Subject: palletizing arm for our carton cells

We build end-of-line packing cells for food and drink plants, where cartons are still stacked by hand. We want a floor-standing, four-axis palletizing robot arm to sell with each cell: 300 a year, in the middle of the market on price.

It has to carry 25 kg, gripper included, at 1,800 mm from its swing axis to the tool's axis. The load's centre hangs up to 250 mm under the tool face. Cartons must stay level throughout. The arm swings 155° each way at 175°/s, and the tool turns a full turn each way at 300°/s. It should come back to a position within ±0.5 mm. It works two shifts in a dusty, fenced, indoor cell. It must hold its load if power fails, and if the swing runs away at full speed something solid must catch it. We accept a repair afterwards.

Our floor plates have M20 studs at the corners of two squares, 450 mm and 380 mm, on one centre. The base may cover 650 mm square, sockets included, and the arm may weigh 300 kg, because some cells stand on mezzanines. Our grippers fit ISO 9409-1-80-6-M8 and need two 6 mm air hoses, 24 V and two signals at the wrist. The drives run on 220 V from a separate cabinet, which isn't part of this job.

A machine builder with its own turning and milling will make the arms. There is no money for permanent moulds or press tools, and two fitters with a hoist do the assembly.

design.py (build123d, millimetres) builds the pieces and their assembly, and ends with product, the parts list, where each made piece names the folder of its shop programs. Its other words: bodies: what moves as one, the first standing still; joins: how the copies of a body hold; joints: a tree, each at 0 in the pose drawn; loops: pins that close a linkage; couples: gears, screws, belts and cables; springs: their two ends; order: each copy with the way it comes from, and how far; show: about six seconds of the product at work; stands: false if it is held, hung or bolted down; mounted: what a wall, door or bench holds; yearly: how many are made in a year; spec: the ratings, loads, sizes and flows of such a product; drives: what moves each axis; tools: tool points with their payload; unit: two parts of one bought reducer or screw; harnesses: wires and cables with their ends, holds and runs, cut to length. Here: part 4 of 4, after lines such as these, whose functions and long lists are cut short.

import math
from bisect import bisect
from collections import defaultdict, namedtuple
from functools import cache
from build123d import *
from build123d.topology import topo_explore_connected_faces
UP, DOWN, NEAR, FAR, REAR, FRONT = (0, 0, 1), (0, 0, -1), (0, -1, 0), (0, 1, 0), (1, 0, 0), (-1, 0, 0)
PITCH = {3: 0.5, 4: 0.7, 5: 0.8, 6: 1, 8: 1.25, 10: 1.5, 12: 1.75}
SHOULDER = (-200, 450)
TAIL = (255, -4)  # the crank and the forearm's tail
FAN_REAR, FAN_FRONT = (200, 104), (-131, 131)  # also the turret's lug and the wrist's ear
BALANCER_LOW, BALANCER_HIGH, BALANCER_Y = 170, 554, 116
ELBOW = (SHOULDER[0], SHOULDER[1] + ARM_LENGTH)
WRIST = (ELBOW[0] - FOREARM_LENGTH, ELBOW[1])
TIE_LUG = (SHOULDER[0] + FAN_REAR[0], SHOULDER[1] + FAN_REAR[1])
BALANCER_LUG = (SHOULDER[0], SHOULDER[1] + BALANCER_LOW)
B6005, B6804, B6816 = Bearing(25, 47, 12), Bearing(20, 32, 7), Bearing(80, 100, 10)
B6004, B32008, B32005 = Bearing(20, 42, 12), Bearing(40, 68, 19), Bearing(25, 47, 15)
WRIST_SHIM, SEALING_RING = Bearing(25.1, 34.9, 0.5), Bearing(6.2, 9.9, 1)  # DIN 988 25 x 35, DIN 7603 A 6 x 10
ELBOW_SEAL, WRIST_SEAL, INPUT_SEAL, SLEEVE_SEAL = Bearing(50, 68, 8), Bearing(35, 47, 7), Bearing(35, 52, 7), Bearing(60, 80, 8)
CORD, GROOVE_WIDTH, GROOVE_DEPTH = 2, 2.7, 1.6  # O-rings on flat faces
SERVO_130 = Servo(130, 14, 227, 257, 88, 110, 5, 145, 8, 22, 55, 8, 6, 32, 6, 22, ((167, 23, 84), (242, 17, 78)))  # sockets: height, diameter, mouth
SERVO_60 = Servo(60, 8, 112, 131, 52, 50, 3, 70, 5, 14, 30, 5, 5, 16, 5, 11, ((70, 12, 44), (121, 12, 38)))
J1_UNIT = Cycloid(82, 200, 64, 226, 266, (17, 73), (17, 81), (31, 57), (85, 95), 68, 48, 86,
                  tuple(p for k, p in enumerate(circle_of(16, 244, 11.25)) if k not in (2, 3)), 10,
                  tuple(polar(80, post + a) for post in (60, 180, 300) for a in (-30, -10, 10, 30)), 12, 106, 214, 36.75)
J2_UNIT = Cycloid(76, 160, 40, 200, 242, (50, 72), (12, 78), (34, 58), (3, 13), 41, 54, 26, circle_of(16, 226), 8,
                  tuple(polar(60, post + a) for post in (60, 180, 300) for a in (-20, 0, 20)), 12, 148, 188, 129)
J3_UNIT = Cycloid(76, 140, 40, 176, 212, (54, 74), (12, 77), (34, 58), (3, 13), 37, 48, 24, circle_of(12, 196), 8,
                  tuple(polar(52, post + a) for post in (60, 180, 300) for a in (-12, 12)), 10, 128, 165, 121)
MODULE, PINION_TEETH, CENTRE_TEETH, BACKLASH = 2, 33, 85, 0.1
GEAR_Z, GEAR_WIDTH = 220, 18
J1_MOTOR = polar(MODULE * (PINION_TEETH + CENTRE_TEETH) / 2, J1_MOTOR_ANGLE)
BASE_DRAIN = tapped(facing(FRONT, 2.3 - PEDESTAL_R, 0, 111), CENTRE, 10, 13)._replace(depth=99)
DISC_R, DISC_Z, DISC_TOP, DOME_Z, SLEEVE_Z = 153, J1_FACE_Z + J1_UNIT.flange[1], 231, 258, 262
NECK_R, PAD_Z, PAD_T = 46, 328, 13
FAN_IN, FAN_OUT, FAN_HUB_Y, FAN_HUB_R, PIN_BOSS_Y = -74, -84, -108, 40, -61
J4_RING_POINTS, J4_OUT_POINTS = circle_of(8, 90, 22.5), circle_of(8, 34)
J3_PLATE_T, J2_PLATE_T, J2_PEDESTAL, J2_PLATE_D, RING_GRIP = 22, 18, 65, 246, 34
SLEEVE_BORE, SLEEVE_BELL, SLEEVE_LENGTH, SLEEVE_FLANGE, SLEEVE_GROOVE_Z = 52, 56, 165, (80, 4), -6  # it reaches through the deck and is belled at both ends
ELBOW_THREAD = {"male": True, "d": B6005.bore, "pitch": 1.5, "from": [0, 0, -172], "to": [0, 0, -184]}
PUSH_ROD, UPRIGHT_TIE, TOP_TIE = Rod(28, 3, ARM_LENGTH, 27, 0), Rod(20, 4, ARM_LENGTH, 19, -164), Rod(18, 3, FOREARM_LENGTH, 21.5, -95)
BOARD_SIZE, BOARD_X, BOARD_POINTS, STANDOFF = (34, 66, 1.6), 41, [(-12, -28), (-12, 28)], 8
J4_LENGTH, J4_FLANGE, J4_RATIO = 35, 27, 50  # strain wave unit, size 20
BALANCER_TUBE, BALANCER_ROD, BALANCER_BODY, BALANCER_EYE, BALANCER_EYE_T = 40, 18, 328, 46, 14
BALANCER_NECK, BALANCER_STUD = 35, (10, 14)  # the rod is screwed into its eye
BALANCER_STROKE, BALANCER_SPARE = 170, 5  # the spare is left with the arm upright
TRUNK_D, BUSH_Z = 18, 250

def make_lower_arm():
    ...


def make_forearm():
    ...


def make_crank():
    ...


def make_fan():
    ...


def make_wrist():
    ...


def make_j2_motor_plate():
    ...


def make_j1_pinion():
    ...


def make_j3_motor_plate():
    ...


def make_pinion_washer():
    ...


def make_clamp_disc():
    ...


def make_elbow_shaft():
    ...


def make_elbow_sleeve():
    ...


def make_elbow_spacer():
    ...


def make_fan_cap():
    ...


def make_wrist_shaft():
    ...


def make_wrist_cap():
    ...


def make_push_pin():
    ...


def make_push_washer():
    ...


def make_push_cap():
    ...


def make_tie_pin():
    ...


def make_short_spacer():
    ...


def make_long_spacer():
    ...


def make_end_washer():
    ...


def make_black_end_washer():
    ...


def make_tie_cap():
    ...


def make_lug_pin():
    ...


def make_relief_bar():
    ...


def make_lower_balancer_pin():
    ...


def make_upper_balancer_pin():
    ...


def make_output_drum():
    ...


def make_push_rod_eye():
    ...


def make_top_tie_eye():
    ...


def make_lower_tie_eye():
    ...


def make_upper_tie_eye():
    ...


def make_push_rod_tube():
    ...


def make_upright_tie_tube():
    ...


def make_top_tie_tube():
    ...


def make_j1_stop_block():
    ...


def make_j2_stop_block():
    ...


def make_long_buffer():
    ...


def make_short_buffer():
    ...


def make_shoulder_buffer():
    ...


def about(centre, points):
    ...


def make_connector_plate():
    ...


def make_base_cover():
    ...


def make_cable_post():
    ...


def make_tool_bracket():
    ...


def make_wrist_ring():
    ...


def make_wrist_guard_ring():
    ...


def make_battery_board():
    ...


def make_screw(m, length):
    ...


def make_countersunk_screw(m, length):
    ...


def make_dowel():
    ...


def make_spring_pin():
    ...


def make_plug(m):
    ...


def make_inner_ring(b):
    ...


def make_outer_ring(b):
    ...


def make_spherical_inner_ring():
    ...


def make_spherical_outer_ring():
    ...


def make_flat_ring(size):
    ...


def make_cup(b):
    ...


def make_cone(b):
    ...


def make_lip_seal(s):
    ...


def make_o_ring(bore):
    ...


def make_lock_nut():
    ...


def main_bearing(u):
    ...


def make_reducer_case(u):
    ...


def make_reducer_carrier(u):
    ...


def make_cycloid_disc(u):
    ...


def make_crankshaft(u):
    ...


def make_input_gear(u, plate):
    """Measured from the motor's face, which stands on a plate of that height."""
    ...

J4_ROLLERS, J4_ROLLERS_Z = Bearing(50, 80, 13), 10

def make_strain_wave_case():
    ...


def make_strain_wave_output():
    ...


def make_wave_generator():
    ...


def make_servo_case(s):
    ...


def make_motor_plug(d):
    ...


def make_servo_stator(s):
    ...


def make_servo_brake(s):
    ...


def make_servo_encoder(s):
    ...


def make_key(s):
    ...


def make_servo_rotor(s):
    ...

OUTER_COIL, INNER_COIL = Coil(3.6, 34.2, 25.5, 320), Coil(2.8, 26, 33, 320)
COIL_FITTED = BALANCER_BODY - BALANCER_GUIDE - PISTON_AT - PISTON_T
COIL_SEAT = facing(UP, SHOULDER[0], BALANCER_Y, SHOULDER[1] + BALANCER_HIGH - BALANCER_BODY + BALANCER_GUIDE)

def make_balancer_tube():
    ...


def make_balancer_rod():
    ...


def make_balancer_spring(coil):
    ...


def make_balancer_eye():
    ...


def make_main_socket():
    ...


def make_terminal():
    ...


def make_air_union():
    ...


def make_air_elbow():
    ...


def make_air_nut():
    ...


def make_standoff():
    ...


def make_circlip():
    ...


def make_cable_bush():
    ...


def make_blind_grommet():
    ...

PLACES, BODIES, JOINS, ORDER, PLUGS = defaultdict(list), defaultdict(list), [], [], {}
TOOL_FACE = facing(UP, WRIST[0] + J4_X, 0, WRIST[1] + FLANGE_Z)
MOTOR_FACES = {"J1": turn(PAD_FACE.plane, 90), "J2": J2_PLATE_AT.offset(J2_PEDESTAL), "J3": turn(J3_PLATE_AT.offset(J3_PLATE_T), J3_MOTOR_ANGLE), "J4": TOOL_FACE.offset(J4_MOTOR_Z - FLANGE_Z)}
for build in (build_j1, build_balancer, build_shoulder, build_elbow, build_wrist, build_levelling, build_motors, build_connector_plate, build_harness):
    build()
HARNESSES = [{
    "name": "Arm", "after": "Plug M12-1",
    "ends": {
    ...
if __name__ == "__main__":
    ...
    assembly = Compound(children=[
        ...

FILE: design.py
        *[place * make_o_ring(56.4) for place in PLACES["O-ring 56.4"]],  # O-ring 56.4
        *[place * make_cable_bush() for place in PLACES["Cable bush"]],  # Cable bush

        *[place * make_cable_post() for place in PLACES["Cable post"]],  # Cable post
        *[place * make_j1_stop_block() for place in PLACES["J1 stop block"]],  # J1 stop block
        *[place * make_long_buffer() for place in PLACES["Long buffer"]],  # Long buffer
        *[place * make_j2_stop_block() for place in PLACES["J2 stop block"]],  # J2 stop block
        *[place * make_dowel() for place in PLACES["Stop dowel"]],  # Stop dowel
        *[place * make_shoulder_buffer() for place in PLACES["Shoulder buffer"]],  # Shoulder buffer
        *[place * make_short_buffer() for place in PLACES["Short buffer"]],  # Short buffer
        *[place * make_plug(8) for place in PLACES["Grease plug"]],  # Grease plug
        *[place * make_plug(BASE_DRAIN.d) for place in PLACES["Drain plug"]],  # Drain plug
        *[place * make_lower_arm() for place in PLACES["Lower arm"]],  # Lower arm
        *[place * make_o_ring(14) for place in PLACES["O-ring 14"]],  # O-ring 14
        *[place * make_reducer_case(J2_UNIT) for place in PLACES["J2 reducer case"]],  # J2 reducer case
        *[place * make_reducer_carrier(J2_UNIT) for place in PLACES["J2 reducer carrier"]],  # J2 reducer carrier
        *[place * make_outer_ring(main_bearing(J2_UNIT)) for place in PLACES["J2 reducer bearing outer ring"]],  # J2 reducer bearing outer ring
        *[place * make_inner_ring(main_bearing(J2_UNIT)) for place in PLACES["J2 reducer bearing inner ring"]],  # J2 reducer bearing inner ring
        *[place * make_cycloid_disc(J2_UNIT) for place in PLACES["J2 reducer cycloid disc"]],  # J2 reducer cycloid disc
        *[place * make_crankshaft(J2_UNIT) for place in PLACES["J2 reducer crankshaft"]],  # J2 reducer crankshaft
        *[place * make_o_ring(148) for place in PLACES["O-ring 148"]],  # O-ring 148
        *[place * make_o_ring(188) for place in PLACES["O-ring 188"]],  # O-ring 188
        *[place * make_clamp_disc() for place in PLACES["Clamp disc"]],  # Clamp disc
        *[place * make_o_ring(82.4) for place in PLACES["O-ring 82.4"]],  # O-ring 82.4
        *[place * make_crank() for place in PLACES["Crank"]],  # Crank
        *[place * make_reducer_case(J3_UNIT) for place in PLACES["J3 reducer case"]],  # J3 reducer case
        *[place * make_reducer_carrier(J3_UNIT) for place in PLACES["J3 reducer carrier"]],  # J3 reducer carrier
        *[place * make_outer_ring(main_bearing(J3_UNIT)) for place in PLACES["J3 reducer bearing outer ring"]],  # J3 reducer bearing outer ring
        *[place * make_inner_ring(main_bearing(J3_UNIT)) for place in PLACES["J3 reducer bearing inner ring"]],  # J3 reducer bearing inner ring
        *[place * make_cycloid_disc(J3_UNIT) for place in PLACES["J3 reducer cycloid disc"]],  # J3 reducer cycloid disc
        *[place * make_crankshaft(J3_UNIT) for place in PLACES["J3 reducer crankshaft"]],  # J3 reducer crankshaft
        *[place * make_o_ring(128) for place in PLACES["O-ring 128"]],  # O-ring 128
        *[place * make_o_ring(165) for place in PLACES["O-ring 165"]],  # O-ring 165
        *[place * make_j2_motor_plate() for place in PLACES["J2 motor plate"]],  # J2 motor plate
        *[place * make_lip_seal(INPUT_SEAL) for place in PLACES["Input seal"]],  # Input seal
        *[place * make_j3_motor_plate() for place in PLACES["J3 motor plate"]],  # J3 motor plate
        *[place * make_forearm() for place in PLACES["Forearm"]],  # Forearm
        *[place * make_cup(B32008) for place in PLACES["Bearing 32008 outer ring"]],  # Bearing 32008 outer ring
        *[place * make_cone(B32008) for place in PLACES["Bearing 32008 inner ring"]],  # Bearing 32008 inner ring
        *[place * make_lip_seal(ELBOW_SEAL) for place in PLACES["Elbow seal"]],  # Elbow seal
        *[place * make_cup(B32005) for place in PLACES["Bearing 32005 outer ring"]],  # Bearing 32005 outer ring
        *[place * make_cone(B32005) for place in PLACES["Bearing 32005 inner ring"]],  # Bearing 32005 inner ring
        *[place * make_lip_seal(WRIST_SEAL) for place in PLACES["Wrist seal"]],  # Wrist seal
        *[place * make_blind_grommet() for place in PLACES["Blind grommet"]],  # Blind grommet
        *[place * make_elbow_shaft() for place in PLACES["Elbow shaft"]],  # Elbow shaft
        *[place * make_elbow_sleeve() for place in PLACES["Elbow sleeve"]],  # Elbow sleeve
        *[place * make_elbow_spacer() for place in PLACES["Elbow spacer"]],  # Elbow spacer
        *[place * make_countersunk_screw(6, 16) for place in PLACES["Countersunk screw M6x16"]],  # Countersunk screw M6x16
        *[place * make_fan() for place in PLACES["Fan"]],  # Fan
        *[place * make_outer_ring(B6005) for place in PLACES["Bearing 6005 outer ring"]],  # Bearing 6005 outer ring
        *[place * make_inner_ring(B6005) for place in PLACES["Bearing 6005 inner ring"]],  # Bearing 6005 inner ring
        *[place * make_lock_nut() for place in PLACES["Lock nut"]],  # Lock nut
        *[place * make_fan_cap() for place in PLACES["Fan cap"]],  # Fan cap
        *[place * make_push_rod_tube() for place in PLACES["Push rod tube"]],  # Push rod tube
        *[place * make_push_rod_eye() for place in PLACES["Push rod eye"]],  # Push rod eye
        *[place * make_push_pin() for place in PLACES["Push pin"]],  # Push pin
        *[place * make_push_washer() for place in PLACES["Push washer"]],  # Push washer
        *[place * make_countersunk_screw(8, 20) for place in PLACES["Countersunk screw M8x20"]],  # Countersunk screw M8x20
        *[place * make_push_cap() for place in PLACES["Push cap"]],  # Push cap
        *[place * make_wrist() for place in PLACES["Wrist"]],  # Wrist
        *[place * make_wrist_ring() for place in PLACES["Wrist ring"]],  # Wrist ring
        *[place * make_strain_wave_case() for place in PLACES["J4 reducer case"]],  # J4 reducer case
        *[place * make_strain_wave_output() for place in PLACES["J4 reducer flexspline"]],  # J4 reducer flexspline
        *[place * make_outer_ring(J4_ROLLERS) for place in PLACES["J4 reducer bearing outer ring"]],  # J4 reducer bearing outer ring
        *[place * make_inner_ring(J4_ROLLERS) for place in PLACES["J4 reducer bearing inner ring"]],  # J4 reducer bearing inner ring
        *[place * make_output_drum() for place in PLACES["Output drum"]],  # Output drum
        *[place * make_wrist_shaft() for place in PLACES["Wrist shaft"]],  # Wrist shaft
        *[place * make_flat_ring(WRIST_SHIM) for place in PLACES["Wrist shim"]],  # Wrist shim
        *[place * make_wrist_guard_ring() for place in PLACES["Wrist guard ring"]],  # Wrist guard ring
        *[place * make_wrist_cap() for place in PLACES["Wrist cap"]],  # Wrist cap
        *[place * make_tool_bracket() for place in PLACES["Tool bracket"]],  # Tool bracket
        *[place * make_air_elbow() for place in PLACES["Air elbow"]],  # Air elbow
        *[place * make_air_nut() for place in PLACES["Air nut"]],  # Air nut
        *[place * make_terminal() for place in PLACES["Terminal"]],  # Terminal
        *[place * make_lug_pin() for place in PLACES["Lug pin"]],  # Lug pin
        *[place * make_outer_ring(B6004) for place in PLACES["Bearing 6004 outer ring"]],  # Bearing 6004 outer ring
        *[place * make_inner_ring(B6004) for place in PLACES["Bearing 6004 inner ring"]],  # Bearing 6004 inner ring
        *[place * make_upright_tie_tube() for place in PLACES["Upright tie tube"]],  # Upright tie tube
        *[place * make_lower_tie_eye() for place in PLACES["Lower tie eye"]],  # Lower tie eye
        *[place * make_upper_tie_eye() for place in PLACES["Upper tie eye"]],  # Upper tie eye
        *[place * make_spring_pin() for place in PLACES["Spring pin"]],  # Spring pin
        *[place * make_spherical_outer_ring() for place in PLACES["Spherical bearing outer ring"]],  # Spherical bearing outer ring
        *[place * make_spherical_inner_ring() for place in PLACES["Spherical bearing inner ring"]],  # Spherical bearing inner ring
        *[place * make_circlip() for place in PLACES["Circlip"]],  # Circlip
        *[place * make_black_end_washer() for place in PLACES["Black end washer"]],  # Black end washer
        *[place * make_long_spacer() for place in PLACES["Long spacer"]],  # Long spacer
        *[place * make_end_washer() for place in PLACES["End washer"]],  # End washer
        *[place * make_top_tie_tube() for place in PLACES["Top tie tube"]],  # Top tie tube
        *[place * make_top_tie_eye() for place in PLACES["Top tie eye"]],  # Top tie eye
        *[place * make_outer_ring(B6804) for place in PLACES["Bearing 6804 outer ring"]],  # Bearing 6804 outer ring
        *[place * make_inner_ring(B6804) for place in PLACES["Bearing 6804 inner ring"]],  # Bearing 6804 inner ring
        *[place * make_short_spacer() for place in PLACES["Short spacer"]],  # Short spacer
        *[place * make_tie_pin() for place in PLACES["Tie pin"]],  # Tie pin
        *[place * make_tie_cap() for place in PLACES["Tie cap"]],  # Tie cap
        *[place * make_balancer_tube() for place in PLACES["Balancer tube"]],  # Balancer tube
        *[place * make_balancer_rod() for place in PLACES["Balancer rod"]],  # Balancer rod
        *[place * make_balancer_spring(OUTER_COIL) for place in PLACES["Balancer outer spring"]],  # Balancer outer spring
        *[place * make_balancer_spring(INNER_COIL) for place in PLACES["Balancer inner spring"]],  # Balancer inner spring
        *[place * make_balancer_eye() for place in PLACES["Balancer eye"]],  # Balancer eye
        *[place * make_upper_balancer_pin() for place in PLACES["Upper balancer pin"]],  # Upper balancer pin
        *[place * make_lower_balancer_pin() for place in PLACES["Lower balancer pin"]],  # Lower balancer pin
        *[place * make_servo_case(SERVO_130) for place in PLACES["Servo 130 case"]],  # Servo 130 case
        *[place * make_servo_stator(SERVO_130) for place in PLACES["Servo 130 stator"]],  # Servo 130 stator
        *[place * make_servo_brake(SERVO_130) for place in PLACES["Servo 130 brake"]],  # Servo 130 brake
        *[place * make_servo_encoder(SERVO_130) for place in PLACES["Servo 130 encoder"]],  # Servo 130 encoder
        *[place * make_servo_rotor(SERVO_130) for place in PLACES["Servo 130 rotor"]],  # Servo 130 rotor
        *[place * make_key(SERVO_130) for place in PLACES["Key 6"]],  # Key 6
        *[place * make_j1_pinion() for place in PLACES["J1 pinion"]],  # J1 pinion
        *[place * make_pinion_washer() for place in PLACES["Pinion washer"]],  # Pinion washer
        *[place * make_input_gear(J2_UNIT, J2_PEDESTAL) for place in PLACES["J2 reducer input gear"]],  # J2 reducer input gear
        *[place * make_flat_ring(SEALING_RING) for place in PLACES["Sealing ring"]],  # Sealing ring
        *[place * make_input_gear(J3_UNIT, J3_PLATE_T) for place in PLACES["J3 reducer input gear"]],  # J3 reducer input gear
        *[place * make_servo_case(SERVO_60) for place in PLACES["Servo 60 case"]],  # Servo 60 case
        *[place * make_servo_stator(SERVO_60) for place in PLACES["Servo 60 stator"]],  # Servo 60 stator
        *[place * make_servo_brake(SERVO_60) for place in PLACES["Servo 60 brake"]],  # Servo 60 brake
        *[place * make_servo_encoder(SERVO_60) for place in PLACES["Servo 60 encoder"]],  # Servo 60 encoder
        *[place * make_servo_rotor(SERVO_60) for place in PLACES["Servo 60 rotor"]],  # Servo 60 rotor
        *[place * make_key(SERVO_60) for place in PLACES["Key 5"]],  # Key 5
        *[place * make_wave_generator() for place in PLACES["J4 reducer wave generator"]],  # J4 reducer wave generator
        *[place * make_connector_plate() for place in PLACES["Connector plate"]],  # Connector plate
        *[place * make_main_socket() for place in PLACES["Main socket"]],  # Main socket
        *[place * make_air_union() for place in PLACES["Air union"]],  # Air union
        *[place * make_relief_bar() for place in PLACES["Relief bar"]],  # Relief bar
        *[place * make_standoff() for place in PLACES["Standoff"]],  # Standoff
        *[place * make_battery_board() for place in PLACES["Battery board"]],  # Battery board
        *[place * make_motor_plug(23) for place in PLACES["Plug M23"]],  # Plug M23
        *[place * make_motor_plug(17) for place in PLACES["Plug M17"]],  # Plug M17
        *[place * make_motor_plug(12) for place in PLACES["Power plug M12"]],  # Power plug M12
        *[place * make_motor_plug(12) for place in PLACES["Plug M12"]],  # Plug M12
        *[place * make_base_cover() for place in PLACES["Base cover"]],  # Base cover
        *[place * make_screw(3, 6) for place in PLACES["Screw M3x6"]],  # Screw M3x6
        *[place * make_screw(4, 8) for place in PLACES["Screw M4x8"]],  # Screw M4x8
        *[place * make_screw(4, 10) for place in PLACES["Screw M4x10"]],  # Screw M4x10
        *[place * make_screw(5, 8) for place in PLACES["Screw M5x8"]],  # Screw M5x8
        *[place * make_screw(5, 10) for place in PLACES["Screw M5x10"]],  # Screw M5x10
        *[place * make_screw(5, 12) for place in PLACES["Screw M5x12"]],  # Screw M5x12
        *[place * make_screw(5, 16) for place in PLACES["Screw M5x16"]],  # Screw M5x16
        *[place * make_screw(5, 40) for place in PLACES["Screw M5x40"]],  # Screw M5x40
        *[place * make_screw(6, 12) for place in PLACES["Screw M6x12"]],  # Screw M6x12
        *[place * make_screw(6, 16) for place in PLACES["Screw M6x16"]],  # Screw M6x16
        *[place * make_screw(6, 20) for place in PLACES["Screw M6x20"]],  # Screw M6x20
        *[place * make_screw(8, 25) for place in PLACES["Screw M8x25"]],  # Screw M8x25
        *[place * make_screw(8, 50) for place in PLACES["Screw M8x50"]],  # Screw M8x50
        *[place * make_screw(8, 60) for place in PLACES["Screw M8x60"]],  # Screw M8x60
        *[place * make_screw(8, 65) for place in PLACES["Screw M8x65"]],  # Screw M8x65
        *[place * make_screw(10, 60) for place in PLACES["Screw M10x60"]],  # Screw M10x60
        *[place * make_screw(10, 80) for place in PLACES["Screw M10x80"]],  # Screw M10x80
        *[place * make_screw(10, 90) for place in PLACES["Screw M10x90"]],  # Screw M10x90
        *[place * make_screw(12, 40) for place in PLACES["Screw M12x40"]],  # Screw M12x40
    ])


RED, BLACK, BLACKENED, ORANGE = "#e01b1e paint", "black paint", "blackened steel", "#c8701c plastic"
IRON, DUCTILE, ALUMINIUM, C45, ALLOY, WELDING, SHEET_STEEL = "cast iron", "ductile iron", "aluminium A356", "steel C45", "alloy steel 42CrMo4", "structural steel S355", "mild steel S235"


def made(material, finish, *names, **more):
    return {name: {"folder": name.lower().replace(" ", "_"), "material": material, "finish": finish, **more} for name in names}


def thread(male, d, z0, z1, at=(0, 0), pitch=None):
    return {"male": male, "d": d, "pitch": pitch or PITCH[d], "from": [*at, z0], "to": [*at, z1]}


def bought(name, grams, material="alloy steel", finish="bright steel", **more):
    return {"bought": name, "material": material, "finish": finish, "grams": grams, **more}


def reducer_pieces(axis, u, name, grams):
    parts = ("case", "carrier", "bearing outer ring", "bearing inner ring", "cycloid disc", "crankshaft", "centre gear" if u == J1_UNIT else "input gear")
    pieces = {f"{axis} reducer {part}": bought(name, g) for part, g in zip(parts, grams)}
    if u != J3_UNIT:
        pieces[f"{axis} reducer carrier"]["threads"] = [thread(False, u.out_screw, 0, 20, at) for at in u.out_points]
    return pieces


def servo_pieces(s, name, grams):
    sockets = [{"male": True, "d": d, "pitch": 1, "from": [mouth, 0, z], "to": [mouth - 0.6 * d, 0, z]} for z, d, mouth in s.sockets]
    return {f"Servo {s.frame} case": bought(name, grams[0], "aluminium", BLACK, threads=sockets),
            f"Servo {s.frame} stator": bought(name, grams[1], "electrical steel", "copper"),
            f"Servo {s.frame} brake": bought(name, grams[2]), f"Servo {s.frame} encoder": bought(name, grams[3], "PBT-GF30", "green plastic"),
            f"Servo {s.frame} rotor": bought(name, grams[4], threads=[thread(False, s.end_screw, -s.shaft_l, 14 - s.shaft_l)])}


J1_NAME, J4_NAME = "hollow cycloidal reducer, flange 266, 36.75 to 1, 980 N m", "strain wave reducer unit, size 20, 50 to 1, 33 N m, with the large output bearing"
BALANCER_NAME = f"coil-spring traction strut {BALANCER_ROD}/{BALANCER_TUBE}, stroke {BALANCER_STROKE}, 160 to 800 N, for 10 million strokes, with a screwed rod eye"
PIECES = {
    **made(IRON, BLACK, "Base", "J2 motor plate"), **made(ALUMINIUM, RED, "Lower arm", "Forearm", "Wrist"),
    **made(DUCTILE, RED, "Turret", "Crank"), **made(DUCTILE, BLACK, "Fan"),
    **made("case-hardening steel 16MnCr5", "ground steel", "J1 pinion"),
    **made(ALLOY, BLACKENED, "Elbow shaft", threads=[ELBOW_THREAD]),
    **made(ALLOY, BLACKENED, "Elbow sleeve", "Wrist shaft", "Push pin", "Tie pin", "Lug pin", "Stop pin", "Lower balancer pin", "Upper balancer pin"),
    **made(C45, BLACKENED, "J3 motor plate", "Cable sleeve", "Pinion washer", "Clamp disc", "Fan cap", "Wrist cap", "Push washer", "Push cap", "Short spacer", "Long spacer", "Elbow spacer",
           "Tie cap", "Output drum", "J1 stop block", "J2 stop block"),
    **made(C45, "zinc steel", "End washer", "Relief bar"), **made(C45, "black zinc", "Black end washer"),
    **made(WELDING, BLACK, "Push rod tube", "Upright tie tube", "Top tie tube", "Push rod eye", "Top tie eye", "Lower tie eye", "Upper tie eye"),
    **made("TPU", ORANGE, "Long buffer", "Short buffer", "Shoulder buffer"),  # cast polyurethane plate
    **made(SHEET_STEEL, BLACK, "Connector plate", "Tool bracket"), **made(WELDING, BLACK, "Cable post"),
    **made("acetal (POM)", "black plastic", "Base cover"),  # the J1 loop glides on it
    **made("acetal (POM)", "black plastic", "Wrist guard ring"),
    **made("stainless steel 304", "stainless steel", "Wrist ring"),
    **made("FR4", "green", "Battery board"),
    **reducer_pieces("J1", J1_UNIT, J1_NAME, (7000, 7700, 450, 200, 1150, 300, 1900)),
    "J1 centre bearing outer ring": bought(J1_NAME, 95), "J1 centre bearing inner ring": bought(J1_NAME, 55),
    **reducer_pieces("J2", J2_UNIT, "cycloidal reducer, flange 242, 129 to 1, 1078 N m", (7000, 6200, 370, 160, 1000, 350, 420)),
    **reducer_pieces("J3", J3_UNIT, "cycloidal reducer, flange 212, through bolts, 121 to 1, 600 N m", (4000, 3300, 300, 130, 650, 280, 290)),
    "J4 reducer case": bought(J4_NAME, 500), "J4 reducer flexspline": bought(J4_NAME, 210, threads=[thread(False, 5, 0, 9, at) for at in J4_OUT_POINTS]),
    "J4 reducer bearing outer ring": bought(J4_NAME, 85), "J4 reducer bearing inner ring": bought(J4_NAME, 35), "J4 reducer wave generator": bought(J4_NAME, 150),
    **servo_pieces(SERVO_130, "AC servo motor 130, 220 V 2 kW 7.5 A, 7.7 N m at 2500 rpm, 22 N m peak, 3000 rpm top, 24 V brake, 17-bit absolute encoder", (2600, 4300, 1500, 150, 2450)),
    **servo_pieces(SERVO_60, "AC servo motor 60, 220 V 400 W, 1.27 N m, 3000 rpm, 24 V brake, 17-bit absolute encoder", (400, 650, 230, 40, 380)),
    "Key 6": bought("parallel key DIN6885 A 6 x 6 x 32", 9, C45), "Key 5": bought("parallel key DIN6885 A 5 x 5 x 16", 3, C45),
    **{f"Bearing {size} {part} ring": {"bought": f"BEARING {size}"} for size in ("6004", "6005", "6804") for part in ("outer", "inner")},
    **{f"Spherical bearing {part} ring": bought("spherical plain bearing GE20, PTFE lined, 20 x 35 x 16", g, "bearing steel 100Cr6", BLACKENED) for part, g in (("outer", 32), ("inner", 34))},
    **{f"Bearing {size[:5]} {part} ring": bought(f"taper roller bearing {size}", g, "bearing steel 100Cr6", "ground steel")
       for size, grams in (("32008, 40 x 68 x 19", (90, 185)), ("32005, 25 x 47 x 15", (38, 77))) for part, g in zip(("outer", "inner"), grams)},
    **{name: bought(f"rotary shaft seal {s.bore} x {s.od} x {s.width}, type A, nbr", g, "rubber NBR", "black rubber")
       for name, s, g in (("Sleeve seal", SLEEVE_SEAL, 38), ("Input seal", INPUT_SEAL, 18), ("Elbow seal", ELBOW_SEAL, 28), ("Wrist seal", WRIST_SEAL, 12))},
    **{name: {"bought": f"ORING {name.split()[1]}x{CORD}"} for name in PLACES if name.startswith("O-ring")},
    **{name: {"bought": "ISO4762 " + name.split()[1], "finish": "zinc steel"} for name in PLACES if name.startswith("Screw")},
    **{name: {"bought": "ISO10642 " + name.split()[2], "finish": "zinc steel"} for name in PLACES if name.startswith("Countersunk screw")},
    "Stop dowel": bought("hardened dowel pin 12 m6 x 40, steel, ISO 8734", 35.51, "hardened steel, 60 HRC", "ground steel"),
    "Spring pin": bought("slotted spring pin ISO 8752 5 x 40, heavy duty, 17.54 kN", 3.687, "spring steel", BLACKENED),
    "Lock nut": bought("self-locking slotted nut with nylon insert, GUK M25x1.5", 38, threads=[thread(False, B6005.bore, 0, 10.5, pitch=1.5)]),
    "Wrist shim": bought("shim ring 25 x 35 x 0.5, steel, DIN 988", 1.8), "Sealing ring": bought("sealing ring 6 x 10 x 1, copper, DIN 7603 A", 0.4, "copper", "copper"),
    **{name: bought(f"collared screw plug M{m} with sealing coat", g, "zinc steel", "zinc steel", threads=[thread(True, m, 0, -7)])
       for name, m, g in (("Grease plug", 8, 5), ("Drain plug", BASE_DRAIN.d, 7))},
    "Balancer tube": bought(BALANCER_NAME, 750, finish=BLACK),
    "Balancer outer spring": bought(BALANCER_NAME, 210, "spring steel"), "Balancer inner spring": bought(BALANCER_NAME, 125, "spring steel"),
    "Balancer rod": bought(BALANCER_NAME, 700, finish="chrome", threads=[thread(True, BALANCER_STUD[0], BALANCER_NECK, BALANCER_NECK - BALANCER_STUD[1])]),
    "Balancer eye": bought(BALANCER_NAME, 100, finish=BLACKENED, threads=[thread(False, BALANCER_STUD[0], BALANCER_NECK, BALANCER_NECK - BALANCER_STUD[1] - 2)]),
    "Main socket": bought("modular heavy-duty panel connector, size 16B: 3 power modules, each 3 x 40 A and 4 x 10 A at 690 V; a signal module, 36 x 4 A; frame with earth bar and screen clamps",
                          300, "aluminium", BLACK),
    **{name: bought(f"angled screened circular plug M{d}, {rating}", g, "zinc", BLACK, threads=[thread(False, d, -d / 2, 0, pitch=1)])
       for name, d, rating, g in (("Plug M23", 23, "keyed, 6 ways, 630 V 28 A", 90), ("Plug M17", 17, "keyed, 7 ways, 63 V 3.6 A", 45),
                                  ("Power plug M12", 12, "M-coded, 6 ways, 630 V 8 A", 22), ("Plug M12", 12, "A-coded, 8 ways, 30 V 2 A", 18))},
    "Terminal": bought("feed-through terminal block, 4 ways, 3.81 pitch, 160 V 8 A", 6, "PA6", "green plastic"),
    "Air union": bought("push-in bulkhead union for 6 mm hose, M12x1", 16, "brass", "nickel", threads=[thread(True, 12, 0, -12, pitch=1)]),
    "Air elbow": bought("push-in bulkhead elbow for 6 mm hose, M12x1", 24, "brass", "nickel", threads=[thread(True, 12, 0, -12, pitch=1)]),
    "Air nut": bought("hex lock nut M12x1, 15 across flats, 2.5 high", 2, "brass", "nickel", threads=[thread(False, 12, 0, 2.5, pitch=1)]),
    "Earth lock washer": bought("serrated lock washer M5, DIN 6798 A", 0.3, "zinc steel", "zinc steel"),
    "Standoff": bought("hexagon standoff M3 x 8, male-female, short stud", 2, "brass", "brass", threads=[thread(True, 3, 0, -3), thread(False, 3, STANDOFF, 2)]),
    "Cable bush": bought(f"split rubber cable bush {SLEEVE_BORE} x {TRUNK_D} x 16", 30, "rubber NBR", "black rubber"),
    "Circlip": bought("internal circlip DIN 472, 35 x 1.5", 3.5, "spring steel", BLACKENED),
    "Blind grommet": bought("blind rubber plug for a 35 mm hole", 6, "rubber NBR", "black rubber"),
}


def hinge(name, carrier, moves, at, axis, **more):
    return {"name": name, "type": "hinge", "on": carrier, "moves": moves, "at": [at[0], 0, at[1]] if len(at) == 2 else list(at), "axis": list(axis), **more}


def drive(axis, motor, number, rated, peak, speed):
    return {"joint": axis, "by": [f"Servo {motor.frame} stator-{number}", f"Servo {motor.frame} rotor-{number}"], "rated": rated, "peak": peak, "speed": speed, "brake": True}


product = {
    "name": "Four-axis palletizing robot, 25 kg, 1800 mm",
    "yearly": 300,
    "pieces": PIECES,
    "bodies": dict(BODIES),
    "joins": JOINS,  # every screw is of class 12.9 and goes in with medium thread locker, save the earth screws and those in plastic parts or the board
    "joints": [
        # The ranges are the controller's. Buffers lie beyond them: J1 at 165 either way, J2 at -75 and 37, J3 at -21 and 113, the elbow at 38 and 151 between the arms.
        hinge("J1", "base", "turret", (0, 0, DISC_Z), UP, range=[-155, 155]),
        hinge("J2", "turret", "lower arm", SHOULDER, FAR, range=[-70, 30], after={"J3": 15}),
        # No one J2 frees all of it: -20 needs J2 above -40, and 112 needs J2 below -62 and the robot on a riser. "after" frees -20 to 88
        hinge("J3", "turret", "crank", SHOULDER, NEAR, range=[-20, 112], after={"J2": -38}),
        hinge("J4", "wrist", "flange", tuple(TOOL_FACE.origin), UP, range=[-360, 360]),
        hinge("elbow", "lower arm", "forearm", ELBOW, NEAR),
        hinge("push rod", "crank", "push rod", about(SHOULDER, [TAIL])[0], NEAR),
        hinge("fan", "lower arm", "fan", ELBOW, NEAR),
        hinge("upright tie", "turret", "upright tie", TIE_LUG, NEAR),
        hinge("wrist", "forearm", "wrist", WRIST, NEAR),
        hinge("top tie", "fan", "top tie", about(ELBOW, [FAN_FRONT])[0], NEAR),
        # At full lean the balancer pulls with 700 N and takes 120 N m off J2, whose drive also holds the full load without it
        hinge("balancer", "lower arm", "balancer tube", (SHOULDER[0], BALANCER_Y, SHOULDER[1] + BALANCER_HIGH), NEAR),
        {"name": "balancer stroke", "type": "slide", "on": "balancer tube", "moves": "balancer rod", "at": [BALANCER_LUG[0], BALANCER_Y, BALANCER_LUG[1]], "axis": DOWN,
         "range": [-BALANCER_SPARE, BALANCER_STROKE - BALANCER_SPARE]},
        hinge("centre gear", "turret", "centre gear", (0, 0, GEAR_Z), UP),
        hinge("J1 rotor", "turret", "J1 rotor", (*J1_MOTOR, PAD_Z), UP),
        hinge("J2 rotor", "turret", "J2 rotor", tuple(MOTOR_FACES["J2"].origin), FAR),
        hinge("J3 rotor", "turret", "J3 rotor", tuple(MOTOR_FACES["J3"].origin), NEAR),
        hinge("J4 rotor", "wrist", "J4 rotor", tuple(MOTOR_FACES["J4"].origin), UP),
    ],
    "loops": [
        {"between": ["push rod", "forearm"], "at": [ELBOW[0] + TAIL[0], 0, ELBOW[1] + TAIL[1]], "axis": FAR},
        {"between": ["upright tie", "fan"], "at": [ELBOW[0] + FAN_REAR[0], FAN_OUT, ELBOW[1] + FAN_REAR[1]], "axis": FAR},
        {"between": ["top tie", "wrist"], "at": [WRIST[0] + FAN_FRONT[0], TOP_TIE.y, WRIST[1] + FAN_FRONT[1]], "axis": FAR},
        {"between": ["balancer rod", "turret"], "at": [BALANCER_LUG[0], BALANCER_Y, BALANCER_LUG[1]], "axis": FAR},
    ],
    "springs": [{"copy": f"Balancer {which} spring-1", "from": ["balancer tube", list(COIL_SEAT.origin)], "to": ["balancer rod", list(COIL_SEAT.offset(COIL_FITTED).origin)]}
                for which in ("outer", "inner")],
    "couples": [
        {"follows": "centre gear", "drive": "J1", "ratio": -J1_UNIT.ratio, "between": ["J1 reducer centre gear-1", "J1 reducer crankshaft-1"], "unit": True},
        {"follows": "J1 rotor", "drive": "centre gear", "ratio": -CENTRE_TEETH / PINION_TEETH, "between": ["J1 pinion-1", "J1 reducer centre gear-1"]},
        {"follows": "J2 rotor", "drive": "J2", "ratio": J2_UNIT.ratio, "between": ["J2 reducer input gear-1", "J2 reducer crankshaft-1"], "unit": True},
        {"follows": "J3 rotor", "drive": "J3", "ratio": J3_UNIT.ratio, "between": ["J3 reducer input gear-1", "J3 reducer crankshaft-1"], "unit": True},
        {"follows": "J4 rotor", "drive": "J4", "ratio": -J4_RATIO, "between": ["J4 reducer wave generator-1", "J4 reducer flexspline-1"], "unit": True},
    ],
    # Motor torque x ratio x 0.8 (J1 0.78), or the reducer's own rating where that is lower; J3's peak is limited in its drive, for the crank's sake.
    # At full load and reach, standing / gaining top speed in 0.3 s (J1 0.4 s): J1 0 / 1180, J2 380 / 790, J3 390 / 715, J4 0 / 15 N m.
    # The push rod takes the forearm's moment to J3, so J2 carries the weights only as if they hung at the elbow.
    "drives": [drive("J1", SERVO_130, 1, 570, 1630, 175), drive("J2", SERVO_130, 2, 790, 2270, 135), drive("J3", SERVO_130, 3, 600, 1200, 123), drive("J4", SERVO_60, 1, 33, 73, 300)],
    "tools": [{"on": "Output drum-1", "at": list(TOOL_FACE.origin), "payload_kg": 25}],
    "harnesses": HARNESSES,
    "order": ORDER,  # on an open stand, which leaves the base's underside free
    "show": [{"move": {"J1": -35, "J2": -40, "J3": 45}, "seconds": 1.3}, {"move": {"J2": -5, "J3": 0}, "seconds": 0.9}, {"move": {"J1": 125, "J4": 180}, "seconds": 1.5},
             {"move": {"J2": -60, "J3": 35}, "seconds": 1.1}, {"move": {"J2": 10, "J3": -10}, "seconds": 1.0}, {"move": {"J1": 0, "J2": 0, "J3": 0, "J4": 0}, "seconds": 1.3}],
    "stands": False,
    "mounted": ["Base-1"],  # anchored in a fenced cell, which guards the open crank and linkage
    "spec": {"grams": 256000, "volts": 220, "mates": [["Output drum-1", "PCD 80"]], "loads": [{"on": "Output drum-1", "newtons": 250}]},
}
